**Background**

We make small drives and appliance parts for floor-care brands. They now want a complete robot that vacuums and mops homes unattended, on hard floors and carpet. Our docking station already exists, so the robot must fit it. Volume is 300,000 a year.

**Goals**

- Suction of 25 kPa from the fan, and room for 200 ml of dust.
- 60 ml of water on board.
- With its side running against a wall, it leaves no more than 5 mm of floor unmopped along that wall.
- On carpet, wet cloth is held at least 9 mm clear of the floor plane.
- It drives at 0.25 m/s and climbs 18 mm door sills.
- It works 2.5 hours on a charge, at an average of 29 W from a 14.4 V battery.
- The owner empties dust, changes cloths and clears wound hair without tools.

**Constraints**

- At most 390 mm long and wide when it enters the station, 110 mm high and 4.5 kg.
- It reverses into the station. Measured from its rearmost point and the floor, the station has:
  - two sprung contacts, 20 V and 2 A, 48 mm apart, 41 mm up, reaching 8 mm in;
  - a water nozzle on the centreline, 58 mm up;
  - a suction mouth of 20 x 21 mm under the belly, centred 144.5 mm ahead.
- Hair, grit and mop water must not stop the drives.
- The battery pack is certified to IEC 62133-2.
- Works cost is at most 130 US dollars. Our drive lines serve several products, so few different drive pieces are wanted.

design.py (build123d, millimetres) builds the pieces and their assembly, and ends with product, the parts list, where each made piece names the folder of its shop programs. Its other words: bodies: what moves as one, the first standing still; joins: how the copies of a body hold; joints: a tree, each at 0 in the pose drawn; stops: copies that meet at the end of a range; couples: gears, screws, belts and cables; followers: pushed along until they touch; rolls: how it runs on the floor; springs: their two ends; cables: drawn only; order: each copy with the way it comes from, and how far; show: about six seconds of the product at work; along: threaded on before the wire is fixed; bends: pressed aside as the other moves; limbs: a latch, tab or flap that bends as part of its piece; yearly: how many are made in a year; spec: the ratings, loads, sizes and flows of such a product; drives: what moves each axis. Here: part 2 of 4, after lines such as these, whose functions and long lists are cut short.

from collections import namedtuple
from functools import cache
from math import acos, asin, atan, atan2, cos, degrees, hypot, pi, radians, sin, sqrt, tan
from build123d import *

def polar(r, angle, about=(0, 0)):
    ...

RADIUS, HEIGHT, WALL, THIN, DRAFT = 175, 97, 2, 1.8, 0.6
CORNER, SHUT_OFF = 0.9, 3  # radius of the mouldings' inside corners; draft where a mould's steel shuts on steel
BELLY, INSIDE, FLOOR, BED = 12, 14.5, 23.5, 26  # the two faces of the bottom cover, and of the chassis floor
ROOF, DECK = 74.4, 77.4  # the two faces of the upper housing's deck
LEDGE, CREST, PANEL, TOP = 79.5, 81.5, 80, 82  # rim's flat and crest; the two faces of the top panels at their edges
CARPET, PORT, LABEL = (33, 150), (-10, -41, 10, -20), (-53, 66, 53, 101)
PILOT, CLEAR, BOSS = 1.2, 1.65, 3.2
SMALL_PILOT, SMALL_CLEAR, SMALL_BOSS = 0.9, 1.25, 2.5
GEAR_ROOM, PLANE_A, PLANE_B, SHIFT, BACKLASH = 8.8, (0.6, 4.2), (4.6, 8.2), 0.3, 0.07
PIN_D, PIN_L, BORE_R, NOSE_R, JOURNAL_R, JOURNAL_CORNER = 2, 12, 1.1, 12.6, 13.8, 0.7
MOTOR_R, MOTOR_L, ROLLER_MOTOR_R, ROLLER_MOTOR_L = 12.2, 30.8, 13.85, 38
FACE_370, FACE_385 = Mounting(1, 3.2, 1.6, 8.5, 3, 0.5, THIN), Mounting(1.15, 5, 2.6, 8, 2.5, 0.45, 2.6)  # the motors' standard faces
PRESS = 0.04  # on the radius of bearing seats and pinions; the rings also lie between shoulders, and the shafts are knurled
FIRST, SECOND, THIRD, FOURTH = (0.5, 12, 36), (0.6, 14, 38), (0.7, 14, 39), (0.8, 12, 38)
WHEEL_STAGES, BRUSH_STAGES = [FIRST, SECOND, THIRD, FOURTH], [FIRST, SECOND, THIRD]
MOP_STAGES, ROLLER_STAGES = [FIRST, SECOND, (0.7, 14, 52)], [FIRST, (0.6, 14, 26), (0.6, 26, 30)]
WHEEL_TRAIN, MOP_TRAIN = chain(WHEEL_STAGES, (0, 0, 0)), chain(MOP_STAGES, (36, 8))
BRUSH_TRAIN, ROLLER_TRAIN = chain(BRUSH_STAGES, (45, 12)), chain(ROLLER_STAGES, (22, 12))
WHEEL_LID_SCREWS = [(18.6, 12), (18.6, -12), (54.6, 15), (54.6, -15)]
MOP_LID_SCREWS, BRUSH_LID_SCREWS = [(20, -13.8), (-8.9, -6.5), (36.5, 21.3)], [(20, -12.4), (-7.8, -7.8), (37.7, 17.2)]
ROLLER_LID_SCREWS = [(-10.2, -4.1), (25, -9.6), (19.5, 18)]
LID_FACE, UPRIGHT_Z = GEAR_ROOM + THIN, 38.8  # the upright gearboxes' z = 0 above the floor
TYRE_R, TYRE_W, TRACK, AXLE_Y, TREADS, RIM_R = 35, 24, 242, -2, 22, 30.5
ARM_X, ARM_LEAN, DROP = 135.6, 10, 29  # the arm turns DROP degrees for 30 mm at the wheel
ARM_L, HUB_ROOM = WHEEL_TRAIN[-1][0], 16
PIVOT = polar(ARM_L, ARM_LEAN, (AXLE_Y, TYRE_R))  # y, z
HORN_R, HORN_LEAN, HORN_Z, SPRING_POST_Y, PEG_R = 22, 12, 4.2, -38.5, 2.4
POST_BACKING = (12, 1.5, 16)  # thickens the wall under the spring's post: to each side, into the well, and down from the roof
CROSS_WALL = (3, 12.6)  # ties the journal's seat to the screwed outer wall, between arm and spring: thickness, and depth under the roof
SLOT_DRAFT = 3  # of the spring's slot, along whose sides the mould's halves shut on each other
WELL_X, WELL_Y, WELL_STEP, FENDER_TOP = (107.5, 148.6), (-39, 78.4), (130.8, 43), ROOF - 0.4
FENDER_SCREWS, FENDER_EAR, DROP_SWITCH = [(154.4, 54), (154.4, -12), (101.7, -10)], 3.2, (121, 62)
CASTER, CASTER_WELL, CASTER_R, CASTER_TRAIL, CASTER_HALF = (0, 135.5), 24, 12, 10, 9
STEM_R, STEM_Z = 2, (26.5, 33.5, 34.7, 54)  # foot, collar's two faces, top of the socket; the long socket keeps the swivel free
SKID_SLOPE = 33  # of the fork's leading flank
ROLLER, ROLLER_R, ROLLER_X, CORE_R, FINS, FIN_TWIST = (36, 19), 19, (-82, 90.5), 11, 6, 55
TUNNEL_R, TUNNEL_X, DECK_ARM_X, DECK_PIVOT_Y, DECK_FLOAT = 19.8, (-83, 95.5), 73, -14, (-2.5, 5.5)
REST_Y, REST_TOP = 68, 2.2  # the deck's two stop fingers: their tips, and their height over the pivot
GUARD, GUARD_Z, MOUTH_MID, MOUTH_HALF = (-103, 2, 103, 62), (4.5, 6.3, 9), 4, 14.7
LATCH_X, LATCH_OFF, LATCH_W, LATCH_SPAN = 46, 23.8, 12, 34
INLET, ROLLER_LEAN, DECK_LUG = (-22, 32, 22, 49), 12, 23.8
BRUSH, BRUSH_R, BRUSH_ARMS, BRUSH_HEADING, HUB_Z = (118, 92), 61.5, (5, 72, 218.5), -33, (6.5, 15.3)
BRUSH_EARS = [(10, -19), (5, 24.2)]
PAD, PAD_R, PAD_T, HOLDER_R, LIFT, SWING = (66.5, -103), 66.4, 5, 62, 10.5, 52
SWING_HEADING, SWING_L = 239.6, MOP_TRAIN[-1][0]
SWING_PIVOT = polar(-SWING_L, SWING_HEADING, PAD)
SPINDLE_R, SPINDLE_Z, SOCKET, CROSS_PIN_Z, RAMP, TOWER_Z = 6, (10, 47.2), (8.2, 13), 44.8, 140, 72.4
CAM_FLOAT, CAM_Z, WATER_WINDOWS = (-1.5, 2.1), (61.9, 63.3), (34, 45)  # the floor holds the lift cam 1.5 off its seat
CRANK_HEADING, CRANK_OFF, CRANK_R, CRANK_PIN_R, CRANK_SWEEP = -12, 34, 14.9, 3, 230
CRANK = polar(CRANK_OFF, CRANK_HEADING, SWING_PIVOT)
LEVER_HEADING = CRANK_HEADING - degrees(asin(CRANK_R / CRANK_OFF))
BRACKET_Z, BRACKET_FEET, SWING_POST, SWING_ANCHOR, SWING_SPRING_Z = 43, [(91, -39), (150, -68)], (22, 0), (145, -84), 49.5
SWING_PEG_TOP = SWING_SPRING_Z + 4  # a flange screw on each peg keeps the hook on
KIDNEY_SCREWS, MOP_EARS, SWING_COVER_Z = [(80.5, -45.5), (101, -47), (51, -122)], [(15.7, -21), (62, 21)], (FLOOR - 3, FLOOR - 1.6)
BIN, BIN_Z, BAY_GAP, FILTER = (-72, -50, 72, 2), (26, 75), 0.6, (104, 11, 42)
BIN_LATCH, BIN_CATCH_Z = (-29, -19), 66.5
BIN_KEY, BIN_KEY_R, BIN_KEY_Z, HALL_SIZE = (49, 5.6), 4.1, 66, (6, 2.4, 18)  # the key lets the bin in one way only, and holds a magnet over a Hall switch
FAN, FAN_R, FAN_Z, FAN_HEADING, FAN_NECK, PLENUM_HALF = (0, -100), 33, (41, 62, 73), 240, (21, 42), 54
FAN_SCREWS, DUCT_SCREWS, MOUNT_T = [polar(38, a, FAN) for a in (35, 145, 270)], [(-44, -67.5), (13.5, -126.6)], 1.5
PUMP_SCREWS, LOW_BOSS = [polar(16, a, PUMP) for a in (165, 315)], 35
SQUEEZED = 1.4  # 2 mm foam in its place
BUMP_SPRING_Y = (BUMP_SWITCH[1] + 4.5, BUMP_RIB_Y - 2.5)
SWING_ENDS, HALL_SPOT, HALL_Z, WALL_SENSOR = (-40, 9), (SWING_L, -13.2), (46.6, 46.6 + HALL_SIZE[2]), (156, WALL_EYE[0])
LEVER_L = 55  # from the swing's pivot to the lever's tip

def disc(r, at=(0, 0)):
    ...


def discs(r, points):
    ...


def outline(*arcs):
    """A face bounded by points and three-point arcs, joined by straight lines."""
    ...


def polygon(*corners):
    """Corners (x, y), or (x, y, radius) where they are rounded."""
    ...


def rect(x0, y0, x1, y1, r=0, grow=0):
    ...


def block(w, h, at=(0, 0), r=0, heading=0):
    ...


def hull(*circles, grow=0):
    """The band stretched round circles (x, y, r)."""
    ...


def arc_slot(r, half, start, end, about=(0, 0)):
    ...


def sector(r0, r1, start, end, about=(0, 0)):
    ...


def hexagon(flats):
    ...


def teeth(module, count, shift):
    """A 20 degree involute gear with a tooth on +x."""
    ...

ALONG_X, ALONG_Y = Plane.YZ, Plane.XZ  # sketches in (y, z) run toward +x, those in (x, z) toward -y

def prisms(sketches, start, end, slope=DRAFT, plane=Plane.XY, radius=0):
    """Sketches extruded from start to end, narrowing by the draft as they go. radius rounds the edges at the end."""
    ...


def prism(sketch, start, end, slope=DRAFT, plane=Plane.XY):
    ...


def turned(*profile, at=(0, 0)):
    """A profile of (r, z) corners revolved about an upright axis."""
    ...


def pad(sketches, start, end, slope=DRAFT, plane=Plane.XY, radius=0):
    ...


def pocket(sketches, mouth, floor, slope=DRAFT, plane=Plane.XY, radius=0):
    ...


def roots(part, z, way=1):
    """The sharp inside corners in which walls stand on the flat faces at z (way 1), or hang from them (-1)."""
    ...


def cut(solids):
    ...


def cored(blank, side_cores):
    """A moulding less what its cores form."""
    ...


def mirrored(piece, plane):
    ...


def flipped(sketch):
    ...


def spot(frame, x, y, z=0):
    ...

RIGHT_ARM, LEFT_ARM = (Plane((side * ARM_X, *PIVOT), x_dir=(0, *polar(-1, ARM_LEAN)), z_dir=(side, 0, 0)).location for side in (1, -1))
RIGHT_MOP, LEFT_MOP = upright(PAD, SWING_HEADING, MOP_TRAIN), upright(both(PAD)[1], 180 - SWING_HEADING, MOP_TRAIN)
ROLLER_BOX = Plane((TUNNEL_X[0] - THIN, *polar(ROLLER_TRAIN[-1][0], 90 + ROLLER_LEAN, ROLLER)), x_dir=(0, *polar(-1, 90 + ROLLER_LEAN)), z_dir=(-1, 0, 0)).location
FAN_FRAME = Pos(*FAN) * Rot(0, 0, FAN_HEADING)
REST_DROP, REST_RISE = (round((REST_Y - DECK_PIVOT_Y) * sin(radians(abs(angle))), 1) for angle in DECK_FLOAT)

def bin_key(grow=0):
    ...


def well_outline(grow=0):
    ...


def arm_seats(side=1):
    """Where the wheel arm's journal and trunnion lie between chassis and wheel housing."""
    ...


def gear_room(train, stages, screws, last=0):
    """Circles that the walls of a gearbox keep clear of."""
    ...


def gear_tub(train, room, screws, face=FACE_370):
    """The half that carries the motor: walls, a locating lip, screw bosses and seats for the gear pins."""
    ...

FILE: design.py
def journal(part, train, end):
    """The sleeve round a tub's motor, on which the gearbox swings."""
    pad(disc(JOURNAL_R), -THIN, end, 0)
    fillet(roots(part, -THIN, -1), JOURNAL_CORNER)
    pocket(disc(MOTOR_R + 0.15), end, -THIN, 0, radius=JOURNAL_CORNER)
    pocket(disc(PIN_D / 2, train[1]), 0, -THIN - JOURNAL_CORNER - 0.1, 0)  # the first pin's hole runs on through the corner


def gear_lid(train, room, screws):
    pad(hull(*room, grow=THIN - 0.1), GEAR_ROOM + 0.9, LID_FACE, 0)
    pad(hull(*room, grow=0.8), GEAR_ROOM + 0.9, GEAR_ROOM, 0)
    pad(discs(2.2, train[1:-1]), GEAR_ROOM, PLANE_B[1] + 0.15, 0)
    pad(discs(2.2, train[1:-1]), LID_FACE, LID_FACE + 0.9, 0)
    pocket(discs(PIN_D / 2 + 0.04, train[1:-1]), PLANE_B[1], (GEAR_ROOM + PIN_L) / 2 + 0.05, 0)
    pocket(discs(SMALL_CLEAR, screws), GEAR_ROOM, LID_FACE, 0)


def compound_gear(wheel, small, wheel_plane):
    with BuildPart() as part:
        pad(teeth(wheel[0], wheel[2], -SHIFT), *wheel_plane, 0)
        pad(teeth(small[0], small[1], SHIFT), PLANE_A[0], PLANE_B[1], 0)
        pocket(disc(BORE_R), 0, GEAR_ROOM, 0)
    return part.part


def pinion(face):
    with BuildPart() as part:
        pad(teeth(*FIRST[:2], SHIFT), PLANE_A[0] - 0.2, PLANE_A[1] + 0.2, 0)
        pad(disc(2.3), PLANE_A[1] + 0.2, PLANE_A[1] + 2.2, 0)
        pocket(disc(face.shaft_r - PRESS), 0, GEAR_ROOM, 0)
    return part.part


@cache
def make_motor_pinion():
    return pinion(FACE_370)


@cache
def make_roller_pinion():
    return pinion(FACE_385)


@cache
def make_first_gear():
    return compound_gear(FIRST, SECOND, PLANE_A)


@cache
def make_second_gear():
    return compound_gear(SECOND, THIRD, PLANE_B)


@cache
def make_third_gear():
    return compound_gear(THIRD, FOURTH, PLANE_A)


# ---------------------------------------------------------------- drive wheels

WHEEL_ROOM = gear_room(WHEEL_TRAIN, WHEEL_STAGES, WHEEL_LID_SCREWS, HUB_ROOM)
AXLE, HORN = WHEEL_TRAIN[-1], polar(HORN_R, -90 - ARM_LEAN - HORN_LEAN)
BEARING_Z, HUB_KEY = -15, 6.6  # inner face of the 688 bearing; flats of the hexagon in the wheel


@cache
def make_right_wheel_arm():
    with BuildPart() as part:
        pad(hull((0, 0, 11), (*HORN, 3.4)), -THIN, 0.4, 1)
        gear_tub(WHEEL_TRAIN, WHEEL_ROOM, WHEEL_LID_SCREWS)
        pocket(disc(HUB_ROOM + 0.4, AXLE), GEAR_ROOM, PLANE_B[0] - 0.2, 1)  # keeps the wall clear of the axle gear's teeth
        pad(disc(PEG_R, HORN), 0.4, WELL_X[1] - ARM_X - 0.6)  # ends too near the housing's wall for the hook to slip off
        pad(disc(10, AXLE), -THIN, BEARING_Z - 1.5)
        fillet(roots(part, -THIN, -1), CORNER)
        journal(part, WHEEL_TRAIN, -8.4)
        pad(sector(13, 15.6, -20, 20), -THIN, -4.6)  # thrust pad
        pad(sector(MOTOR_R + 0.15, JOURNAL_R, 25, 62), -8.4, -18, 1)  # flag for the drop switch
        pocket(disc(8.2, AXLE), 0, BEARING_Z + 5)
        pocket(disc(8 - PRESS, AXLE), BEARING_Z + 5, BEARING_Z, 0)  # the bearing is shut in between this seat's lip and the axle's shoulder
        pocket(disc(6.8, AXLE), BEARING_Z, BEARING_Z - 1.5, 2)
    return part.part


@cache
def make_left_wheel_arm():
    return mirrored(make_right_wheel_arm(), Plane.XZ)


@cache
def make_arm_cover():
    with BuildPart() as part:
        gear_lid(WHEEL_TRAIN, WHEEL_ROOM, WHEEL_LID_SCREWS)
        pad(disc(4.4, AXLE), GEAR_ROOM, PLANE_B[1] + 0.15, 0)
        pad(disc(2.65, AXLE), PLANE_B[1] + 0.15, PLANE_B[0], 0)  # carries the axle gear's outer end
        pad(disc(5.4), LID_FACE, WELL_X[1] - ARM_X - 0.2, 0)
        pad(disc(4), LID_FACE, WELL_X[1] - ARM_X + 2.4, 0)  # trunnion
        pocket(disc(2.4), GEAR_ROOM, WELL_X[1] - ARM_X + 0.8)
        pocket(disc(1.3, AXLE), LID_FACE, PLANE_B[0] + 1.4)
    return part.part


@cache
def make_axle_gear():
    with BuildPart() as part:
        pad(teeth(FOURTH[0], FOURTH[2], -SHIFT), *PLANE_B, 0)
        pad(disc(5), PLANE_B[0], BEARING_Z + 5)
        pad(disc(4 + PRESS), BEARING_Z + 5, BEARING_Z, 0)
        pad(hexagon(HUB_KEY), BEARING_Z, BEARING_Z - 6)
        pocket(disc(2.75), PLANE_B[1], PLANE_B[0] - 0.4, 0)
        pocket(disc(2.6), PLANE_B[0] - 0.4, BEARING_Z + 4.4)
        pocket(disc(PILOT), BEARING_Z - 6, BEARING_Z + 3)
    return part.part


WHEEL_Z = TRACK / 2 - ARM_X  # the tyre's middle in the arm's frame


@cache
def make_wheel():
    half, seat = TYRE_W / 2, BEARING_Z - WHEEL_Z
    with BuildPart() as part:
        pad(disc(RIM_R), 0, half)
        pad(disc(RIM_R), 0, -half)
        pocket(disc(RIM_R - 1.9), half, WALL - half)
        pad(disc(12.6) - disc(11), WALL - half, seat + 6)  # hair labyrinth round the bearing's boss
        pad(disc(5.3), WALL - half, seat)
        fillet(roots(part, WALL - half), CORNER)
        pad([block(RIM_R - 13.4, 1.2, polar(RIM_R / 2 + 5.4, a), 0, a) for a in range(0, 360, 45)], WALL - half, 0)
        pocket(hexagon(HUB_KEY + 0.1), seat, seat - 6.6)  # leaves room for the gate's mark on the axle's end
        pocket(disc(3.1), -half, seat - 8.4)
        pocket(disc(CLEAR), seat, -half, 0)
    return part.part


@cache
def make_tyre():
    half, pitch = TYRE_W / 2, 360 / TREADS
    with BuildPart() as part:
        for side in (1, -1):
            pad(disc(TYRE_R - 2) - disc(RIM_R), 0, side * half, 0)
            pad([sector(TYRE_R - 2.5, TYRE_R, pitch * (k + side / 4 - 0.36), pitch * (k + side / 4 + 0.36)) for k in range(TREADS)], 0, side * (half - 0.6))
    return part.part


@cache
def make_right_wheel_housing():
    """The spring goes in through the slot in the roof, and is hooked over the post in the rear wall's notch; the deck above shuts it in."""
    hub_top, (x, _, z), half = TYRE_R + HUB_ROOM + THIN, HORN_AT, SPRINGS["wheel"][0] / 2 + 0.4
    aside, inward, down = POST_BACKING
    (step_x, step_y), (thick, deep) = WELL_STEP, CROSS_WALL
    spring_slot = rect(x - half - 0.25, WELL_Y[0] - 4, x + half + 0.25, HORN_AT[1] + 5)
    spring_way = prism(disc(half + 0.4, (x, z)), -step_y - thick, -step_y + thick, 0, ALONG_Y)
    with BuildPart() as part:
        pad(well_outline(2.2), PIVOT[1], FENDER_TOP, radius=CORNER + THIN)
        pad([hull((u, v, 3.4), *((u + (5 if u < 120 else -5), v + k, 1) for k in (-7, 7))) - well_outline(1) for u, v in FENDER_SCREWS], PIVOT[1], PIVOT[1] + FENDER_EAR, 2)
        pocket(well_outline(0.3), PIVOT[1], FENDER_TOP - THIN, radius=CORNER)
        cut(arm_seats())
        pad([rect(x + half + 0.3, AXLE_Y - 4.2, WELL_X[1] + 1, AXLE_Y - 1.8)], FENDER_TOP - THIN, hub_top + 0.05)  # the arm's upper stop
        pad(rect(x - aside, WELL_Y[0] - 2, x + aside, WELL_Y[0] + inward) & well_outline(1), FENDER_TOP - THIN, FENDER_TOP - THIN - down)
        pad(rect(step_x - 6, step_y - thick / 2, WELL_X[1] + 2, step_y + thick / 2) & well_outline(1), FENDER_TOP - THIN, FENDER_TOP - THIN - deep)
        pocket(spring_slot, FENDER_TOP, z - 1.4, SLOT_DRAFT)
        cut((prism(spring_slot, FENDER_TOP, PIVOT[1], SLOT_DRAFT) & spring_way).solids())
        for end in (PIVOT[1], FENDER_TOP):
            pad(disc(PEG_R, (x, SPRING_POST_Y)), z - 1.4, end)
        pocket(discs(CLEAR, FENDER_SCREWS), PIVOT[1], PIVOT[1] + FENDER_EAR, -1)
    return part.part


@cache
def make_left_wheel_housing():
    return mirrored(make_right_wheel_housing(), Plane.YZ)


def coil(outer, wire, length):
    with BuildPart() as part:
        pad(disc(outer / 2) - disc(outer / 2 - wire), 0, length, 0)
    return part.part


def stretched(a, b):
    """The place of a spring that starts at a and points to b."""
    return Plane(a, z_dir=Vector(b) - Vector(a)).location


def between_pegs(a, b):
    way = (Vector(b) - Vector(a)).normalized()
    return tuple(Vector(a) + way * (PEG_R + 0.03)), tuple(Vector(b) - way * (PEG_R + 0.03))


HORN_AT = spot(RIGHT_ARM, *HORN, HORN_Z)
WHEEL_SPRING = between_pegs(HORN_AT, (HORN_AT[0], SPRING_POST_Y, HORN_AT[2]))
SWING_SPRING = between_pegs(spot(RIGHT_MOP, *SWING_POST, UPRIGHT_Z - SWING_SPRING_Z), (*SWING_ANCHOR, SWING_SPRING_Z))
span = lambda ends: round((Vector(ends[1]) - Vector(ends[0])).length, 1)
SPRINGS = {  # outside diameter, wire, fitted length, free length, active coils
    "wheel": (7.6, 1.1, span(WHEEL_SPRING), 70, 60),  # 28 N, which is 9 N at the tyre
    "swing": (7.6, 0.8, span(SWING_SPRING), 29, 32),  # 13 N with the pad in, 5 N with it out
    "mop": (11, 0.6, round(TOWER_Z - CAM_Z[1] - 2, 1), 16.2, 4),  # 2.6 N, and the pad's own weight
    "bumper": (6, 0.4, BUMP_SPRING_Y[1] - BUMP_SPRING_Y[0], 15, 5),
    "cap": (5.6, 0.4, round(TOP - DECK, 1), 6, 4),
}


def make_suspension_spring():
    return coil(*SPRINGS["wheel"][:3])


def make_swing_spring():
    return coil(*SPRINGS["swing"][:3])


def make_mop_spring():
    return coil(*SPRINGS["mop"][:3])


def make_bumper_spring():
    return coil(*SPRINGS["bumper"][:3])


def make_cap_spring():
    return coil(*SPRINGS["cap"][:3])


# ---------------------------------------------------------------- caster

CASTER_PIN = (3, 24)


@cache
def caster_fork_blank():
    rim, roof = 19, 2 * CASTER_R + 1
    tunnel = lambda t: rect(-CASTER_HALF - 0.4, -CASTER_TRAIL - CASTER_R - 0.8, CASTER_HALF + 0.4, CASTER_R - CASTER_TRAIL + 0.8, 4, t)
    ball = lambda t: turned((0, 4.5 + t), (12.5 - t * 0.45, 4.5 + t, 9 - t), (22.5 - t, 16 + t * 0.4, 5 - t), (22.6 - t, rim), (0, rim))
    skid = lambda t: turned((0, 3 + 1.2 * t), (13.7, 3 + 1.2 * t), (13.7 + 20 / tan(radians(SKID_SLOPE)), 23 + 1.2 * t), (0, 23 + 1.2 * t), at=(0, -CASTER_TRAIL))
    dome = lambda t: ball(t) & skid(t)  # flattened ahead of the roller, to slide up steps
    with BuildPart() as part:
        add(dome(0))
        cut(dome(THIN))
        add(prism(tunnel(THIN), 4, rim) & dome(0.9))
        pad(tunnel(THIN - 0.16) & disc(22.4), rim, roof + THIN)
        pad(disc(STEM_R + 2.2), roof + THIN, STEM_Z[1])
        cut(prism(tunnel(0), 4, roof) - prism(disc(30) - disc(20.7), rim, roof + 1, -DRAFT))
        pocket(disc(STEM_R - 0.03), STEM_Z[1], STEM_Z[0], 0)
    return part.part


def caster_fork_cores():
    pins = [prism(disc(CASTER_PIN[0] / 2 - 0.02, (-CASTER_TRAIL, CASTER_R)), side * 7, side * 70, 0, ALONG_X) for side in (1, -1)]
    return list(zip(pins, ("+X", "-X")))


@cache
def make_caster_fork():
    return cored(caster_fork_blank(), caster_fork_cores())


@cache
def make_caster_roller():
    with BuildPart() as part:
        add(turned((0, -CASTER_HALF), (CASTER_R - 1.4, -CASTER_HALF, 1), (CASTER_R + 0.12, 0, 10), (CASTER_R - 1.4, CASTER_HALF, 1), (0, CASTER_HALF)))
        for side in (1, -1):
            pocket(disc(CASTER_R - 3.2) - disc(3.4), side * CASTER_HALF, side, 1, radius=CORNER)
            pocket(disc(CASTER_PIN[0] / 2 + 0.2), side * CASTER_HALF, 0)
    return part.part


STEM_GROOVE = (STEM_R - 0.4, STEM_Z[3] + 0.2, 0.65)  # takes the grip ring

STEM_PROFILE = [(0, STEM_Z[0] + 0.5), (STEM_R - 0.4, STEM_Z[0] + 0.5), (STEM_R, STEM_Z[0] + 0.9), (STEM_R, STEM_Z[1]), (STEM_R + 1.3, STEM_Z[1], 0.2), (STEM_R + 1.3, STEM_Z[2], 0.2),
                (STEM_R, STEM_Z[2]), (STEM_R, STEM_Z[3] + 2), (STEM_R - 0.4, STEM_Z[3] + 2.4), (0, STEM_Z[3] + 2.4)]


@cache
def make_caster_stem():
    r, z, width = STEM_GROOVE
    with BuildPart() as part:
        add(turned(*STEM_PROFILE))
        pocket(disc(3) - disc(r), z, z + width, 0)
    return part.part


# ---------------------------------------------------------------- roller deck

ROLLER_ROOM = gear_room(ROLLER_TRAIN, ROLLER_STAGES, ROLLER_LID_SCREWS, 10.3)
DECK_LUGS = [(ROLLER[0] + side * DECK_LUG, ROLLER[1]) for side in (1, -1)]
DECK_EARS = [spot(ROLLER_BOX.inverse(), TUNNEL_X[0], *p)[:2] for p in DECK_LUGS]
LATCHES = [MOUTH_MID + side * LATCH_X for side in (1, -1)]
ROLLER_KEY, ROLLER_KEY_BAND, HOOD_TOP = 6.6, 1.6, 52.4


def tunnel_section(r, lean):
    y, z = ROLLER
    foot = r + lean * (z - GUARD_Z[1]) * tan(radians(DRAFT))
    return outline([polar(r, a, ROLLER) for a in (0, 90, 180)], [(y - foot, GUARD_Z[1])], [(y + foot, GUARD_Z[1])])


@cache
def roller_deck_blank():
    (y, z), (x0, x1), rear = ROLLER, TUNNEL_X, ROLLER[0] - TUNNEL_R - THIN
    arms, rests = (flipped(rect(DECK_ARM_X - 1.4, y0, DECK_ARM_X + 1.4, y1)) for y0, y1 in ((DECK_PIVOT_Y - 4.5, y), (y, REST_Y)))
    hood = rect(INLET[0] - 4, rear - 0.6, INLET[2] + 4, y + 2.5)
    ledges = [block(LATCH_W + 1, 2 * LATCH_OFF, (x, y)) for x in LATCHES]
    cheeks = [block(1.4, 2 * LATCH_OFF + 2.4, (x + side * (LATCH_W / 2 + 0.5), y)) for x in LATCHES for side in (1, -1)]  # keep the guard from sliding sideways
    with BuildPart() as part:
        pad(tunnel_section(TUNNEL_R + THIN, -1), x0, x1, 0, ALONG_X)
        pad(rect(INLET[0] - 4, 0, INLET[2] + 4, y + 2.5, 2.6), z, HOOD_TOP, radius=THIN)
        fillet(part.edges(Select.NEW).filter_by_position(Axis.Z, z + 1, HOOD_TOP), CORNER)
        add(prism(rect(x0, rear - 0.6, x1, 90), z, TOP).fuse(prism(rect(x0, rear - 0.6, x1, 90), z, 0)), mode=Mode.INTERSECT)
        pad([hood, *ledges, *cheeks], z, INSIDE)
        pad(rests, z, INSIDE + REST_DROP)
        pad(arms, z, z - 3.5)
        pad(arms, z, z + 1.8)
        pad(rests, z, z + REST_TOP)
        pad([disc(2.5, (DECK_PIVOT_Y, z))], DECK_ARM_X, DECK_ARM_X + 7, 0, ALONG_X)
        pad([disc(2.5, (DECK_PIVOT_Y, z))], -DECK_ARM_X, -DECK_ARM_X - 7, 0, ALONG_X)
        pad([hull((u, v, 2.6), (u + (y - u) / 5, v, 4.6)) for u, v in DECK_LUGS], x0, x0 + 7, 0, ALONG_X)
    return part.part


def roller_deck_cores():
    """The tunnel and the hood's room, whose core stands out of both ends; the inlet, and the pilots of the gear case's screws."""
    (y, z), (x0, x1) = ROLLER, TUNNEL_X
    tunnel = prism(tunnel_section(TUNNEL_R, 1), x0 - 3, x1 + 3, 0, ALONG_X) & prism(rect(x0 - 2.5, 0, x1 + 2.5, 2 * y), GUARD_Z[1], HOOD_TOP, SHUT_OFF)
    hood = prisms(rect(INLET[0] - 2.2, y - TUNNEL_R + 0.3, INLET[2] + 2.2, y + 0.7, 1.3), z, HOOD_TOP - THIN, radius=CORNER)
    pins = prisms(discs(SMALL_PILOT, DECK_LUGS), TUNNEL_X[0] + 5.6, TUNNEL_X[0] - 10, 0, ALONG_X)
    pins = prism(rect(5, 14, 67, 24), TUNNEL_X[0] - 10, -140, -3, ALONG_X).fuse(*pins)
    return [(tunnel.fuse(*hood), "-Z"), (prism(rect(*INLET, 3), -19, 70, -DRAFT, ALONG_Y), "-Y"), (pins, "-X")]


@cache
def make_roller_deck():
    return cored(roller_deck_blank(), roller_deck_cores())


@cache
def make_roller_gear_case():
    out = ROLLER_TRAIN[-1]
    above_guard = rect(-60, -60, ROLLER[1] - GUARD_Z[1] - 0.9, 60).moved(Pos(*out) * Rot(0, 0, ROLLER_LEAN))
    with BuildPart() as part:
        pad((disc(TUNNEL_R + THIN, out) + hull(*((*p, 2.8) for p in DECK_EARS))) & above_guard, -THIN, 0, 2)
        gear_tub(ROLLER_TRAIN, ROLLER_ROOM, ROLLER_LID_SCREWS, FACE_385)
        pad(hull(*ROLLER_ROOM, grow=0.3) & rect(out[0] - 9.6, -30, 70, 30), 0, PLANE_A[1], 1)
        pocket(disc(8.1, out), PLANE_A[1], PLANE_A[1] - 2.1, 3)
        pocket(disc(8 - PRESS, out), PLANE_A[1] - 2.1, PLANE_A[1] - 5, 0)
        pocket([disc(5.6, out), *discs(SMALL_CLEAR, DECK_EARS)], -THIN, 0, 2)
    return part.part


@cache
def make_roller_gear_lid():
    with BuildPart() as part:
        gear_lid(ROLLER_TRAIN, ROLLER_ROOM, ROLLER_LID_SCREWS)
        pad(disc(3.6, ROLLER_TRAIN[-1]), GEAR_ROOM, PLANE_B[1] + 0.15, 0)
        pad(disc(1.7, ROLLER_TRAIN[-1]), PLANE_B[1] + 0.15, PLANE_B[0], 0)
    return part.part


@cache
def make_idler_gear():
    with BuildPart() as part:
        pad(teeth(*ROLLER_STAGES[2][:2], -SHIFT), *PLANE_B, 0)
        pad(disc(2.1), PLANE_B[0], PLANE_A[0], 0)
        pocket(disc(BORE_R), 0, GEAR_ROOM, 0)
    return part.part


@cache
def make_roller_gear():
    face = TUNNEL_X[0] - THIN - ROLLER_X[0]
    with BuildPart() as part:
        pad(teeth(ROLLER_STAGES[2][0], ROLLER_STAGES[2][2], SHIFT), *PLANE_B, 0)
        pad(disc(5), PLANE_B[0], PLANE_A[1], 0)
        pad(disc(4 + PRESS), PLANE_A[1], face, 0)
        pad(hexagon(ROLLER_KEY), face, face - ROLLER_KEY_BAND)
        pad(hexagon(ROLLER_KEY - 0.1), face - ROLLER_KEY_BAND, face - 5, 13)  # tapered, so that the roller tilts out by its idle end
        pocket(disc(1.8), PLANE_B[1], PLANE_A[1], 0)
        pocket(disc(1.7), PLANE_A[1], face - 2)
    return part.part


@cache
def roller_core_blank():
    with BuildPart() as part:
        pad(disc(CORE_R), *ROLLER_X, 0, ALONG_X)
    return part.part


def roller_core_cores():
    x0, x1 = ROLLER_X
    key = prism(hexagon(ROLLER_KEY + 0.2), x0, x0 + 5.4, DRAFT, ALONG_X), prism(disc(CORE_R - WALL) - disc(5.6), x0, x0 + 5.4, 1, ALONG_X)
    bore = prism(disc(8.9), x1 - 5, x0 + 7.4, DRAFT, ALONG_X), prism(disc(9.5 - PRESS), x1, x1 - 5, 0, ALONG_X)
    return [(prism(disc(10), x0, x0 - 60, -3, ALONG_X).fuse(*key), "-X"), (prism(disc(10), x1, x1 + 60, -3, ALONG_X).fuse(*bore), "+X")]


@cache
def make_roller_core():
    return cored(roller_core_blank(), roller_core_cores())


@cache
def make_roller_fins():
    half, root, arcs = (ROLLER_X[1] - ROLLER_X[0]) / 2 - 3, CORE_R + 1.5, []
    for k in range(FINS):
        a = 360 * k / FINS
        arcs += [[polar(ROLLER_R, a - 2)], [polar(ROLLER_R, a + 2)], [polar(root, a + turn) for turn in (5, 180 / FINS, 360 / FINS - 5)]]
    with BuildPart() as part:
        add(Solid.extrude_linear_with_rotation(outline(*arcs), (0, 0, 0), (0, 0, half), FIN_TWIST))
        mirror(about=Plane.XY)
        pocket(disc(CORE_R), -half, half, 0)
    return part.part


@cache
def make_roller_end_cap():
    z, fit = ROLLER[1], TUNNEL_R - 0.2
    face = lambda r: outline([polar(r, a) for a in (0, 90, 180)], [(-r, GUARD_Z[1] - z + fit - r)], [(r, GUARD_Z[1] - z + fit - r)])
    with BuildPart() as part:
        pad(face(fit), 0.5, TUNNEL_X[1] - ROLLER_X[1] - 0.5)
        pad(disc(6.3), 0.5, 0, 0)
        pad(disc(5 + PRESS), 0, -5, 0)
        pocket(face(fit - THIN), 5, 0.5 + THIN)
        pocket(disc(3.2), 0.5 + THIN, -3.4)
    return part.part


LATCH_BACK, LATCH_BARS = ROLLER[0] - LATCH_OFF - 1.5, (9.7, 12.3)  # the rear latches' outer face; the height of their bars


def latch_taper(x, side):
    """The flanks that a latch shares with the blade which forms its hook, and that blade's front."""
    low, _, rim = GUARD_Z
    width = LATCH_W + 2 * (rim - low) * tan(radians(SHUT_OFF))
    return prism(block(width, 6.4, (x, ROLLER[0] + side * (LATCH_OFF + 1.05))), low, ROLLER[1] + 4, SHUT_OFF)


def torsion_bars(x):
    return prism(block(LATCH_SPAN, 1.4, (x, LATCH_BACK + 0.7)), GUARD_Z[0], LATCH_BARS[1])


@cache
def roller_guard_blank():
    (y, z), (low, floor, rim) = ROLLER, GUARD_Z
    with BuildPart() as part:
        pad(rect(*GUARD, 9), rim, rim - 0.9, 3)
        pad(rect(*GUARD, 9, -0.1), rim - 0.9, low, 45)
        pocket(rect(*GUARD, 9, -2.2), rim, floor, 35)
        pad(block(1.8, 18, (TUNNEL_X[1] + 0.6, y)), floor, rim + 5)  # holds the end cap in
        add([torsion_bars(x) for x in LATCHES])  # each rear latch rocks on two
        for side, foot, top in ((-1, low, z + 1.9), (1, rim - 1.4, z + 3.6)):  # all four hooks are square
            edge = lambda out, up: (y + side * (LATCH_OFF + out), up)
            for x in LATCHES:
                add(prism(block(LATCH_W + 2, 2.4, (x, y + side * (LATCH_OFF + 0.3))), foot, top) & latch_taper(x, side))
                pocket(polygon(edge(-1, z + 0.4), edge(0.3, top + 0.2), edge(-1, top + 0.2)), x - 9, x + 9, 0, ALONG_X)
        pocket(rect(ROLLER_X[0], y - MOUTH_HALF, ROLLER_X[1], y + MOUTH_HALF, 1), low, floor, 2)
        pocket([block(7, 4, (MOUTH_MID + x, 13), 0.6) for x in (-74, -19, 19, 74)] + discs(0.9, [(MOUTH_MID + x, 8.4) for x in (-25, 25)]), low, floor, 2)
        seams = [block(0.8, 7.6, (MOUTH_MID + 28 * k, 55)) for k in range(-2, 3)] + [rect(x - 0.4, y0, x + 0.4, y1) for x in ROLLER_X for y0, y1 in ((5.2, 16.4), (51.2, 58.8))]
        pocket(seams + [block(0.8, 4, (x + side * (LATCH_SPAN / 2 - 0.6), 7.2)) for x in LATCHES for side in (1, -1)], low, low + 0.4, 10)
    return part.part


def roller_guard_cores():
    """From above, the notches where a finger pushes the rear latches forward; from below, the blades under hooks and bars."""
    (y, z), (low, _, rim), length = ROLLER, GUARD_Z, (LATCH_SPAN - LATCH_W) / 2 - 2
    notches = [prism(block(LATCH_W + 2, 12, (x, LATCH_BACK - 5.6)), rim + 1, low, SHUT_OFF) - torsion_bars(x) for x in LATCHES]
    blades = prisms([block(length + 0.2, 2.6, (x + side * (LATCH_W + length - 0.2) / 2, LATCH_BACK + 0.7)) for x in LATCHES for side in (1, -1)], low, LATCH_BARS[0], SHUT_OFF)
    for x in LATCHES:
        for side in (1, -1):
            window = block(LATCH_W + 3, 2.4, (x, y + side * (LATCH_OFF - 0.95)))
            blades += [prism(window, low, rim, SHUT_OFF), prism(window, low, z + 0.05) & latch_taper(x, side)]
    return [*((notch, "+Z") for notch in notches), *((blade, "-Z") for blade in blades)]


@cache
def make_roller_guard():
    return cored(roller_guard_blank(), roller_guard_cores())


SCRAPER = [(ROLLER[0] - MOUTH_HALF - back, z) for back, z in ((4.5, GUARD_Z[0]), (4.5, GUARD_Z[0] - 1), (0.6, 1), (0, 1.5), (0.6, GUARD_Z[0]))]


@cache
def make_scraper_strip():
    with BuildPart() as part:
        pad(polygon(*SCRAPER), *ROLLER_X, 0, ALONG_X)
    return part.part


@cache
def make_inlet_duct():
    lip, bend, shoulder, end = -BIN[3] + 0.8, -4.6, -13.9, -18.5  # the flared lip is pressed 0.45 into the bin's wall
    with BuildPart() as part:
        pad(rect(*INLET, 3, 1.3), bend, lip, -30, ALONG_Y)
        pad(rect(*INLET, 3, 1.3), bend, shoulder, 0, ALONG_Y)
        pad(rect(*INLET, 3, 0.1), shoulder, end, 0, ALONG_Y)
        pocket(rect(*INLET, 3, 0.4), bend, lip, -30, ALONG_Y)
        pocket(rect(*INLET, 3, 0.4), bend, shoulder + 1.2, 0, ALONG_Y)
        pocket(rect(*INLET, 3, -1.1), shoulder + 1.2, end, 0, ALONG_Y)
    return part.part


# ---------------------------------------------------------------- side brush

BRUSH_ROOM = gear_room(BRUSH_TRAIN, BRUSH_STAGES, BRUSH_LID_SCREWS)
BRUSH_KEY = 6.5  # flats of the hexagon on the shaft's end
BRUSH_MAGNETS, BRUSH_MAGNET_R = (HUB_Z[1] - 4.2, HUB_Z[1] - 6.22), 2.48  # undersides of the shaft's and the brush's; their press fit


@cache
def make_brush_case():
    with BuildPart() as part:
        pad([hull((x, y, 3.4), (x + 2, y * 0.5, 5)) - disc(CLEAR, (x, y)) for x, y in BRUSH_EARS], -THIN, 0, 2)
        gear_tub(BRUSH_TRAIN, BRUSH_ROOM, BRUSH_LID_SCREWS)
        pad(disc(3.8, BRUSH_TRAIN[-1]), 0, PLANE_A[0] - 0.15, 0)
        pad(disc(1.9, BRUSH_TRAIN[-1]), PLANE_A[0] - 0.15, PLANE_A[1], 0)
    return part.part


@cache
def make_brush_case_lid():
    out = BRUSH_TRAIN[-1]
    with BuildPart() as part:
        gear_lid(BRUSH_TRAIN, BRUSH_ROOM, BRUSH_LID_SCREWS)
        pad(disc(6.1, out), LID_FACE, UPRIGHT_Z - HUB_Z[1] - 2, 1)
        pocket(disc(4.14, out), GEAR_ROOM, UPRIGHT_Z - HUB_Z[1] - 2, 0.7)
    return part.part


@cache
def make_brush_gear():
    shoulder = UPRIGHT_Z - HUB_Z[1]
    with BuildPart() as part:
        pad(teeth(THIRD[0], THIRD[2], -SHIFT), *PLANE_A, 0)
        pad(disc(5.2), PLANE_A[1], GEAR_ROOM - 0.15)
        pad(disc(4), GEAR_ROOM - 0.15, shoulder)
        pad(hexagon(BRUSH_KEY), shoulder, shoulder + 4.2)
        pocket(disc(2), PLANE_A[0], PLANE_B[0], 0)
        pocket(disc(1.95), PLANE_B[0], shoulder + 0.4)
        pocket(disc(BRUSH_MAGNET_R), shoulder + 4.2, shoulder + 2.2, 0)
    return part.part


TUFT_ROOT, TUFT_DIP, TUFT_HALF = (24, 8.3), 18, 0.6  # where a tuft starts in its arm, its slope there, and half its thickness
TUFT_L, TUFT_BEND = polar(hypot(BRUSH_R - TUFT_ROOT[0], TUFT_ROOT[1] - TUFT_HALF), TUFT_DIP - degrees(atan2(TUFT_ROOT[1] - TUFT_HALF, BRUSH_R - TUFT_ROOT[0])))


def tuft_plan():
    return outline([(0, -1.2)], [(6, -1.2), (TUFT_L * 0.62, -2.8), (TUFT_L, -5.8)], [(TUFT_L, 5.8), (TUFT_L * 0.62, 2.8), (6, 1.2)], [(0, 1.2)])


def free_tuft():
    """Straight, as it is moulded in: its tip would lie 4 mm under the floor."""
    return prism(tuft_plan(), -TUFT_HALF, TUFT_HALF, 0)


@cache
def make_bristle_tuft():
    """As the floor bends it."""
    curve = lambda z: [(5, z), ((5 + TUFT_L) / 2, z + TUFT_BEND / 4), (TUFT_L, z + TUFT_BEND)]
    with BuildPart() as part:
        pad(tuft_plan(), -1, TUFT_BEND + 1, 0)
        add(prism(outline([(0, -TUFT_HALF)], curve(-TUFT_HALF), curve(TUFT_HALF)[::-1], [(0, TUFT_HALF)]), -7, 7, 0, ALONG_Y), mode=Mode.INTERSECT)
    return part.part


TUFTS = [Rot(0, 0, a) * Pos(TUFT_ROOT[0], 0, TUFT_ROOT[1]) * Rot(0, TUFT_DIP, 0) for a in BRUSH_ARMS]


@cache
def side_brush_blank():
    low, top = HUB_Z
    side = polygon((9, low), (15, low), (22, 7.3), (29, 5), (29, 8.3), (22.4, 10.5), (15, low + 3.2), (9, low + 3.2))
    arm = prism(side, -3, 3, 0, ALONG_Y) & prism(rect(8, -2.3, 28.5, 2.3), 4.4, top, 1)
    with BuildPart() as part:
        pad(disc(12), low, top - 2, 8)
        add([arm.moved(Rot(0, 0, a)) for a in BRUSH_ARMS])
        pocket(disc(9), top - 2, low + WALL, 2)
        pad(disc(5.2), low + WALL, top)
        pocket(hexagon(BRUSH_KEY + 0.1).moved(Rot(0, 0, BRUSH_HEADING)), top, top - 4.4)
        pocket(disc(BRUSH_MAGNET_R), top - 4.4, BRUSH_MAGNETS[1], 0)
    return part.part


@cache
def make_side_brush():
    with BuildPart() as part:
        add(side_brush_blank())
        cut([free_tuft().moved(place) for place in TUFTS])
    return part.part


# ---------------------------------------------------------------- mops

MOP_ROOM, MOP_AXIS = gear_room(MOP_TRAIN, MOP_STAGES, MOP_LID_SCREWS), MOP_TRAIN[-1]
PIN_Z, CROSS_PIN, COLLAR_Z = UPRIGHT_Z - CROSS_PIN_Z, (2.5, 16), (GEAR_ROOM + 5.4, GEAR_ROOM + 7.9)
SOCKET_MOUTH = (5.3, 1.3)  # radius and depth of the socket's lead-in


@cache
def make_mop_case():
    ceiling = UPRIGHT_Z - TOWER_Z
    with BuildPart() as part:
        gear_tub(MOP_TRAIN, MOP_ROOM, MOP_LID_SCREWS)
        pad(disc(PEG_R + 0.09, SWING_POST), -THIN, UPRIGHT_Z - SWING_PEG_TOP)
        pad(disc(15, MOP_AXIS), -THIN, -5 - THIN)
        pad(disc(11.8, MOP_AXIS), -5 - THIN, ceiling - THIN, radius=CORNER + THIN)
        fillet(roots(part, -THIN, -1) + roots(part, -5 - THIN, -1), CORNER)
        journal(part, MOP_TRAIN, -7.4)
        pad(sector(11, 14.7, -105, -75, MOP_AXIS), -5 - THIN, UPRIGHT_Z - HALL_Z[0])  # seats the Hall switch above the corner
        pocket(disc(SMALL_PILOT, SWING_POST), UPRIGHT_Z - SWING_PEG_TOP, -THIN - 2)
        pocket(disc(13 - PRESS, MOP_AXIS), 0, -5, 0)  # seat of a 6803 bearing
        pocket(disc(10.2, MOP_AXIS), -5, ceiling, radius=CORNER)
        pad(disc(4.5, MOP_AXIS) - disc(3.2, MOP_AXIS), ceiling, ceiling + 2.5)  # centres the spring
    return part.part


def mop_lid():
    """The lower half of a mop gearbox, with the seats of a 6803 bearing and of the drag collar."""
    gear_lid(MOP_TRAIN, MOP_ROOM, MOP_LID_SCREWS)
    pad(disc(15, MOP_AXIS), LID_FACE, GEAR_ROOM + 6.3)
    pad(disc(10.2, MOP_AXIS), GEAR_ROOM + 6.3, UPRIGHT_Z - SPINDLE_Z[0] - LIFT - 0.3)
    pocket(disc(13 - PRESS, MOP_AXIS), GEAR_ROOM, GEAR_ROOM + 5, 0)
    pocket(disc(10.4, MOP_AXIS), GEAR_ROOM + 5, GEAR_ROOM + 5.3, 0)
    pocket(disc(SPINDLE_R + 2.6, MOP_AXIS), GEAR_ROOM + 5.3, COLLAR_Z[1], 0)
    pad(block(1.4, 1.2, (MOP_AXIS[0] + SPINDLE_R + 0.15, 0)), COLLAR_Z[1], COLLAR_Z[1] - 1.4, 0)  # stands in the collar's slit
    pocket(disc(SPINDLE_R + 0.25, MOP_AXIS), COLLAR_Z[0], 20, 0)


@cache
def make_drag_collar():
    """A slit brake shoe round the spindle. Its garter spring grips with 14 N, 0.017 N m, and follows 0.2 mm of wear."""
    with BuildPart() as part:
        pad(disc(SPINDLE_R + 2.3), 0, 0.8, 0)
        pad(disc(SPINDLE_R + 1), 0.8, COLLAR_Z[1] - COLLAR_Z[0], 0)
        pocket(disc(SPINDLE_R) + rect(0, -1.3, 10, 1.3), 0, 3, 0)
    return part.part


@cache
def make_left_mop_base():
    with BuildPart() as part:
        pad([hull((x, y, BOSS), (x + (MOP_AXIS[0] - x) * 0.25, y * 0.5, 5)) for x, y in MOP_EARS], GEAR_ROOM + 0.9, LID_FACE, 0)
        mop_lid()
        pad(discs(BOSS, MOP_EARS), GEAR_ROOM + 0.9, 3.5)
        pad([*discs(BOSS, MOP_EARS), disc(6) - disc(4.4)], LID_FACE, UPRIGHT_Z - BED)
        pocket(discs(PILOT, MOP_EARS), UPRIGHT_Z - BED, 4.2)
    return part.part


@cache
def make_swing_arm():
    turn = Rot(0, 0, SWING_HEADING - LEVER_HEADING - 360)
    rib_end = CRANK_OFF + CRANK_R + 1.5
    lever = polygon((6, -6), (LEVER_L, 0.5, 2), (LEVER_L, 8, 2), (6, 12))
    with BuildPart() as part:
        pad(lever.moved(turn), GEAR_ROOM + 0.9, LID_FACE, 0)
        pad((lever & rect(19, -20, 60, 20)).moved(turn), GEAR_ROOM + 0.9, GEAR_ROOM - 0.2, 0)
        pad(rect(20, CRANK_PIN_R, rib_end, CRANK_PIN_R + 2.2).moved(turn), GEAR_ROOM - 0.2, 4.3)  # the crank's pin bears here
        mop_lid()
        pad(disc(6) - disc(4.4), LID_FACE, UPRIGHT_Z - FLOOR + 1.4, 0)
    return part.part


def above_ramp(z, half_width):
    """All that lies above a ramp which starts at z and climbs through RAMP degrees, between the two posts of the mop gear's hub."""
    pitch, spare, top = (LIFT - CAM_FLOAT[0]) * 360 / RAMP, 18, UPRIGHT_Z - CAM_Z[0]
    helix = lambda r: Edge.make_helix(pitch, pitch * (RAMP + 2 * spare) / 360, r, (0, 0, z + pitch * spare / 360), (0, 0, -1), 0, False)
    start = degrees(atan2(helix(5).start_point().Y, helix(5).start_point().X))
    ramp = Solid.extrude(Face.make_surface_from_curves(helix(5.6), helix(10)), (0, 0, -30)).moved(Rot(0, 0, spare - start))
    far_wall = [polar(half_width, -RAMP - 90, polar(r, -RAMP)) for r in (12, 3)]
    between = prism(polygon((3, half_width), (12, half_width), (12, -12), (-6, -12), *far_wall, (0, -2)), top, 0)
    return [(ramp & between).moved(Rot(0, 0, turn)) for turn in (0, 180)]


RAMP_GAP = 1.62  # from the cross pin's middle to a ramp, along the spindle


@cache
def make_left_mop_gear():
    """Mopping, the hub's two posts drive the spindle's cross pin. Turning back, the drag collar holds the spindle and the ramps run under the pin and lift it."""
    with BuildPart() as part:
        pad(teeth(MOP_STAGES[2][0], MOP_STAGES[2][2], -SHIFT), *PLANE_A, 0)
        pad(disc(9.8), PLANE_A[1], GEAR_ROOM)
        fillet(roots(part, PLANE_A[1]), CORNER)
        pad(disc(9.8), PLANE_A[0], 0, 5)
        pad(disc(8.5 + PRESS), GEAR_ROOM, GEAR_ROOM + 5, 0)
        pad(disc(8.5 + PRESS), 0, -2.5, 0)
        pad(disc(8.48), -2.5, UPRIGHT_Z - CAM_Z[0] - CAM_FLOAT[0], 1)
        pocket(disc(SPINDLE_R + 0.1), PLANE_A[1], GEAR_ROOM + 5, -1)
        pocket(disc(SPINDLE_R + 0.1), PLANE_A[1], UPRIGHT_Z - CAM_Z[0], -0.75)
        cut(above_ramp(PIN_Z - CAM_FLOAT[0] + RAMP_GAP, 1.55))
    return part.part


@cache
def make_right_mop_gear():
    return mirrored(make_left_mop_gear(), Plane.XZ)


@cache
def make_left_lift_cam():
    """Its ramps screw the pin down. The mop spring presses it on the hub's posts until the pad meets the floor, so lifting works against no spring."""
    under, top = (UPRIGHT_Z - z for z in CAM_Z)
    tube = prism(disc(8.4) - disc(SPINDLE_R + 0.15), under, 0)
    with BuildPart() as part:
        pad(disc(8.4), under, top, 2)
        add([tooth & tube for tooth in above_ramp(PIN_Z - RAMP_GAP, 1.35)])
    return part.part


@cache
def make_right_lift_cam():
    return mirrored(make_left_lift_cam(), Plane.XZ)


@cache
def make_mop_spindle():
    length = SPINDLE_Z[1] - SPINDLE_Z[0]
    with BuildPart() as part:
        add(turned((0, 0), (SPINDLE_R - 0.4, 0), (SPINDLE_R, 0.4), (SPINDLE_R, length - 0.4), (SPINDLE_R - 0.4, length), (0, length)))
        pocket(hexagon(SOCKET[0]), 0, SOCKET[1], 0)
        pocket(disc(SOCKET_MOUTH[0]), 0, SOCKET_MOUTH[1], 45)
        pocket(disc(CROSS_PIN[0] / 2, (0, CROSS_PIN_Z - SPINDLE_Z[0])), -10, 10, 0, ALONG_X)
    return part.part


@cache
def make_spring_seat():
    with BuildPart() as part:
        pad(disc(5.9), 0.4, 2, 0)
        pad(disc(2), 0.4, 0, 30)
        pad(disc(4.6) - disc(3.3), 2, 4.5)
    return part.part


def water_windows():
    return [sector(*WATER_WINDOWS, a + 9, a + 36) for a in range(0, 360, 45)]


@cache
def make_pad_holder():
    top, tip = PAD_T + THIN, SPINDLE_Z[0] + SOCKET[1]
    notch = polygon((HOLDER_R - 3.8, -0.6), (HOLDER_R - 1.4, -4), (HOLDER_R - 1.1, 1.4), (HOLDER_R - 3.8, 4.6))
    with BuildPart() as part:
        add(turned((0, 1.6), (15.5, 1.6, 1), (16, PAD_T), (HOLDER_R, PAD_T), (HOLDER_R - 0.1, top), (56.5, top), (55.5, top + 1.2), (54, top + 1.2), (53.4, top), (14.4, top), (13.8, 1.6 + THIN), (0, 1.6 + THIN)))
        pad([block(11, 1.2, polar(9.2, a), 0, a) for a in range(30, 390, 60)], 1.6 + THIN, top - 0.4)
        pad([block(4.5, 1, polar(50, a), 0, a) for a in range(0, 360, 6)], top, top + 0.6, 5)
        pad(disc(5.6), 1.6 + THIN, SPINDLE_Z[0] - 0.2)
        pad(hexagon(SOCKET[0] - 0.15), SPINDLE_Z[0] - 0.2, tip - 3)
        pad(hexagon(SOCKET[0] - 0.37), tip - 3, tip, 10)  # its corners enter the socket however it is turned, and steer it in
        pocket(disc(2.6), 1.6, tip - 3.4)
        pocket(disc(2.55), tip, tip - 2.05, 0)
        pocket(water_windows(), top, PAD_T, 2)
        pocket([notch.moved(Rot(0, 0, a)) for a in range(0, 360, 9)], top, top - 0.8, 2)
    return part.part


PAD_TUFTS, PAD_HOLE_R = 72, 16.2
HOOK_T = 1  # hook and loop between pad and holder


@cache
def make_mop_pad():
    step = 360 / PAD_TUFTS
    fringe = outline(*([polar(PAD_R - 1.1, step * k), polar(PAD_R, step * (k + 0.5)), polar(PAD_R - 1.1, step * (k + 1))] for k in range(PAD_TUFTS)))
    with BuildPart() as part:
        pad(fringe - disc(PAD_HOLE_R), 0, PAD_T - HOOK_T, 0)
    return part.part


@cache
def make_hook_and_loop():
    with BuildPart() as part:
        pad(disc(HOLDER_R - 0.5) - disc(PAD_HOLE_R), 0, HOOK_T, 0)
        pocket(water_windows(), 0, HOOK_T, 0)
    return part.part


def kidney(inset):
    x, y = SWING_PIVOT
    return outline(
        [polar(20 - inset, a, (x + 42, y + 2.5)) for a in (90, 45, -3)],
        [polar(62.2 - inset, -8, SWING_PIVOT), polar(62.3 - inset, -40, SWING_PIVOT), polar(65 - inset, -90, SWING_PIVOT)],
        [polar(65 - inset, a, SWING_PIVOT) for a in (-90, -135, -178)],
        [polar(20 - inset, a, (x - 45, y + 2.5)) for a in (178, 135, 90)],
    )


@cache
def make_swing_cover():
    low, top = SWING_COVER_Z
    ear = hull((*KIDNEY_SCREWS[2], 3.8), (*polar(57, -122, SWING_PIVOT), 8))
    x, y = SWING_PIVOT
    boss = lambda g: polygon((x - 20 - g, y + 10.5 + g, 10 + g), (x - 20 - g, y - 22.5 - g, 19 + g), (x + 20 + g, y - 22.5 - g, 19 + g), (x + 20 + g, y + 10.5 + g, 10 + g))
    with BuildPart() as part:
        pad(kidney(0) + ear, FLOOR, low, 3)
        pocket(kidney(1.5), FLOOR, top, 3)
        pad(discs(3.5, KIDNEY_SCREWS[:2]), top, FLOOR, 0)
        pocket(discs(2.3, KIDNEY_SCREWS), low, top, 3)
        pocket(boss(0.4) - boss(-0.4), low, low + 0.3, 10)
        pocket(arc_slot(SWING_L, 12.6, SWING_HEADING, SWING_HEADING + 61, SWING_PIVOT), low, top, 3)
        pocket(discs(SMALL_CLEAR, KIDNEY_SCREWS), FLOOR, low, 0)
    return part.part


@cache
def make_swing_shutter():
    with BuildPart() as part:
        pad(arc_slot(SWING_L, 13, -SWING, 61) + hull((0, 0, 8.5), (SWING_L, 0, 12.5)), 0, 1.1, 0)
        pocket([disc(5.97), disc(10.17, MOP_AXIS)], 1.1, 0, 0)
    return part.part


@cache
def make_swing_bracket():
    top, (near, far) = BRACKET_Z + WALL, BRACKET_FEET
    with BuildPart() as part:
        pad(hull((*SWING_PIVOT, 17), (*near, 5.4), (*CRANK, 9)) + hull((*CRANK, 9.5), (*far, 5.4), (*SWING_ANCHOR, 4)), BRACKET_Z, top, 0)
        pad(discs(5, BRACKET_FEET), BRACKET_Z, LOW_BOSS)
        pad(disc(16.2, SWING_PIVOT), BRACKET_Z, UPRIGHT_Z + THIN + 0.2, 0)
        pad(disc(PEG_R + 0.05, SWING_ANCHOR), top, SWING_PEG_TOP)
        pocket(disc(SMALL_PILOT, SWING_ANCHOR), SWING_PEG_TOP, top)
        pocket(discs(3.2, BRACKET_FEET), top, LOW_BOSS + WALL)
        pocket([disc(JOURNAL_R + 0.12, SWING_PIVOT), disc(2.1, CRANK), *discs(0.9, SWING_MOTOR_SCREWS), *discs(CLEAR, BRACKET_FEET)], top, LOW_BOSS, 0)
        pocket(disc(JOURNAL_R + 0.12 + JOURNAL_CORNER, SWING_PIVOT), UPRIGHT_Z + THIN + 0.2, UPRIGHT_Z + THIN + 0.2 + JOURNAL_CORNER, 45)  # leads the journal in, and clears its root
    return part.part


SWING_MOTOR_SCREWS = [polar(4.5, a, CRANK) for a in (0, 180)]


def d_shaft(grow=0):
    return disc(1.5 + grow) & rect(-3, -3, 1 + grow, 3)


@cache
def make_swing_crank():
    with BuildPart() as part:
        pad(hull((0, 0, 4), (CRANK_R, 0, CRANK_PIN_R + 0.6)), 37.5, 40, 0)
        pad(disc(3.2), 37.5, 35)
        pad(disc(CRANK_PIN_R, (CRANK_R, 0)), 37.5, 31)
        pocket(disc(1.5, (CRANK_R, 0)), 40, 32.6)
        pocket(d_shaft(-0.03), 40, 35, 0)
    return part.part


# ---------------------------------------------------------------- bin, fan and water

OUTLET, BIN_WALL = (-48, 32, 48, 66), 1.7
GRIP_WELL, GRIP_DEPTH, HANDLE, HANDLE_Z = (-29, -31.5, 29, -3), 18, (-5, -33.5, 5, -1), 77.5  # 22 x 25 for a finger on each side of the handle, and 15 under it
FLAP, FLAP_HINGE_Z, FLAP_Y, FLAP_T, FLAP_OPEN = (-23, 31, 23, 55), 50, 0.06, 0.8, 70  # the inlet's flap
BIN_FLOOR, BIN_LID_Z = BIN_Z[0] + BIN_WALL, BIN_Z[1] + SQUEEZED
BIN_BACK = BIN[1] + BIN_WALL + (BIN_Z[1] - BIN_FLOOR) * tan(radians(DRAFT))
FILTER_FRONT, FILTER_AT = BIN_BACK + SQUEEZED + FILTER[1], Pos(0, BIN_BACK, BIN_FLOOR) * Rot(DRAFT, 0, 0)  # it leans with the wall that its gasket seals on


@cache
def dust_bin_blank():
    (low, top), side = BIN_Z, FILTER[0] / 2
    guides = flipped(rect(side + 0.4, BIN[1] + 1.2, side + 2.3, FILTER_FRONT + 2) + rect(side - 3, FILTER_FRONT + 0.05, side + 2.3, FILTER_FRONT + 2))
    with BuildPart() as part:
        pad(rect(*BIN, 5), top, low, radius=CORNER + BIN_WALL)
        pad(flipped(rect(BIN[2] - 1, BIN_LATCH[0], BIN[2] + 1.05, BIN_LATCH[1])), top, BIN_CATCH_Z)  # the lid's latches hook under these
        pad(bin_key(), top, BIN_KEY_Z)
        pocket(disc(2.55, BIN_KEY), top, BIN_KEY_Z + BIN_WALL, 0)
        pocket(rect(*BIN, 5, -BIN_WALL), top, BIN_FLOOR)
        pad(guides, BIN_FLOOR, low + 26)
        fillet(roots(part, BIN_FLOOR) + [edge for edge in part.edges(Select.LAST) if edge.is_interior and edge.bounding_box().size.Z > 20], CORNER)
        pocket(rect(PORT[0] + 2.6, PORT[1] + 7, PORT[2] - 2.6, PORT[3] - 2.4, 1.5), BIN_FLOOR, low, 2)
    return part.part

def dust_bin_cores():
    return [(prism(rect(*INLET, 3, -1.3), 1.5, -50, -DRAFT, ALONG_Y), "+Y"), (prism(rect(*OUTLET, 3), 46, 100, -DRAFT, ALONG_Y), "-Y")]


@cache
def make_dust_bin():
    return cored(dust_bin_blank(), dust_bin_cores())


@cache
def bin_lid_blank():
    under, edge, tip, back = BIN_LID_Z, BIN[2] + 0.2, BIN_CATCH_Z - 4, FILTER_FRONT - 0.5
    latches = flipped(rect(edge, BIN_LATCH[0] - 4, edge + 1.6, BIN_LATCH[1] + 4))
    with BuildPart() as part:
        pad(rect(*BIN, 5, 0.2) + flipped(rect(edge - 1, BIN_LATCH[0] - 4.5, edge + 2, BIN_LATCH[1] + 4.5)), under, under + THIN, 2)
        pad(rect(*BIN, 5, -1.85) - rect(*BIN, 5, -3.2), under, under - 6)
        pad(latches, under, tip)
        for side in (1, -1):
            pocket(polygon((side * edge, tip + 2), (side * (edge + 1), tip - 0.1), (side * edge, tip - 0.1)), 10, 40, 0, ALONG_Y)
        pad(rect(-69.6, back, 69.6, back + 1.6), under, under - 10.4)  # stiffens the lid and presses the filter on its gasket
        pocket(polygon((back, under - 8.8), (back + 1, under - 10.5), (back, under - 10.5)), -60, 60, 0, ALONG_X)
        pad(flipped(rect(44, BIN[1] + 2.6, 45.4, back + 0.5)), under, BIN_FLOOR + FILTER[2] + 0.35)  # keep the filter down
        pad(rect(*GRIP_WELL, 7), under, under - GRIP_DEPTH, 2, radius=CORNER + BIN_WALL)
        fillet([edge for edge in roots(part, under, -1) if rect(*BIN, 5, -2.5).is_inside(tuple(edge.center())[:2])], CORNER)  # all but the seal's seat
        pocket(rect(*GRIP_WELL, 7, -BIN_WALL), under + THIN, under - GRIP_DEPTH + BIN_WALL, 2, radius=CORNER)
        pocket(rect(*HANDLE, 1, 0.1), under + THIN, HANDLE_Z, 0)
    return part.part


def bin_lid_cores():
    window = rect(BIN_LATCH[0] - 0.3, BIN_CATCH_Z, BIN_LATCH[1] + 0.3, BIN_LID_Z - 0.6)
    return [(prism(window, side * (BIN[2] - 0.5), side * 120, -DRAFT, ALONG_X), way) for side, way in ((1, "+X"), (-1, "-X"))]


@cache
def make_bin_lid():
    return cored(bin_lid_blank(), bin_lid_cores())


@cache
def make_bin_handle():
    with BuildPart() as part:
        pad(rect(*HANDLE, 1), HANDLE_Z, HANDLE_Z + 1.5, 2)
        pad(flipped(rect(HANDLE[2] - 1.8, GRIP_WELL[1] + 2.2, HANDLE[2] - 0.4, GRIP_WELL[3] - 2.2, 0.5)), HANDLE_Z, HANDLE_Z - 2, 3)
    return part.part


@cache
def make_inlet_flap():
    """It is glued to the bin's wall above the inlet; the air bends it inward, and it lies back over the hole when the fan stops."""
    with BuildPart() as part:
        pad(rect(*FLAP, 3), -FLAP_Y, FLAP_T - FLAP_Y, 0, ALONG_Y)
    return part.part


@cache
def make_emptying_flap():
    """The fan's suction holds it shut; the dock's bends it open about its glued rear edge."""
    with BuildPart() as part:
        pad(rect(*PORT, 1.5, -0.6), -1.5, 0, 0)
    return part.part


PLENUM_Y, PLENUM_TOP, DUCT_Z = BIN[1] - 1, 72, (BED + 1, FAN_Z[0] - 2)


def plenum(grow):
    return rect(-PLENUM_HALF, PLENUM_Y - 13, PLENUM_HALF, PLENUM_Y, 3.3, grow)


def fan_feed(grow):
    return hull((*FAN, 27), (-20, -62, 5), (20, -62, 5), grow=grow)


@cache
def fan_duct_blank():
    foot, top = DUCT_Z
    with BuildPart() as part:
        pad(plenum(0), foot, PLENUM_TOP, radius=CORNER + THIN)
        pad(fan_feed(0), foot, top, radius=CORNER + THIN)
        fillet(roots(part, top), CORNER)
        pad([hull((x, y, SMALL_BOSS), (x, y + 3.5, 1.2)) for x, y in DUCT_SCREWS], foot, BED + 7)
        pad(discs(SMALL_BOSS - 0.3, DUCT_SCREWS), foot, BED, 2)  # set the gasket's squeeze
        pocket(plenum(-THIN), foot, PLENUM_TOP - THIN, radius=CORNER)
        pocket(fan_feed(-THIN), foot, top - THIN, radius=CORNER)
        pocket(disc(15, FAN), FAN_Z[0], BED, 0)
        pocket(discs(SMALL_PILOT, DUCT_SCREWS), BED, BED + 5.6)
    return part.part


def fan_duct_cores():
    bars = [rect(x - 10.5, z, x + 10.5, z + 5, 1.5) for x in (-34.5, -11.5, 11.5, 34.5) for z in range(35, 64, 8)]
    return [(prism(rect(-47, 32, 47, 67, 3), -PLENUM_Y - 3, 0, -3, ALONG_Y).fuse(*prisms(bars, -PLENUM_Y + 3.5, -PLENUM_Y - 3, -DRAFT, ALONG_Y)), "+Y")]


@cache
def make_fan_duct():
    return cored(fan_duct_blank(), fan_duct_cores())


@cache
def make_duct_gasket():
    with BuildPart() as part:
        pad(plenum(0.2) + fan_feed(0.2) - plenum(-3) - fan_feed(-3), 0, 1.5, 0)
    return part.part


@cache
def make_filter_gasket():
    with BuildPart() as part:
        pad(rect(*OUTLET, 3, 3.2) - rect(*OUTLET, 3), 0, 2, 0)
    return part.part


@cache
def make_fan_seal():
    with BuildPart() as part:
        pad(disc(21) - disc(15), 0, 3, 0)
    return part.part


@cache
def make_fan_mount():
    with BuildPart() as part:
        pad(disc(4.5) - disc(1.5), 0, MOUNT_T, 0)
    return part.part


NECK = (22, 18)
EXHAUST = FAN_FRAME * Plane((FAN_NECK[1] - 5, -FAN_NECK[0], sum(FAN_Z[:2]) / 2 + 1), x_dir=(0, 1, 0), z_dir=(1, 0, 0)).location
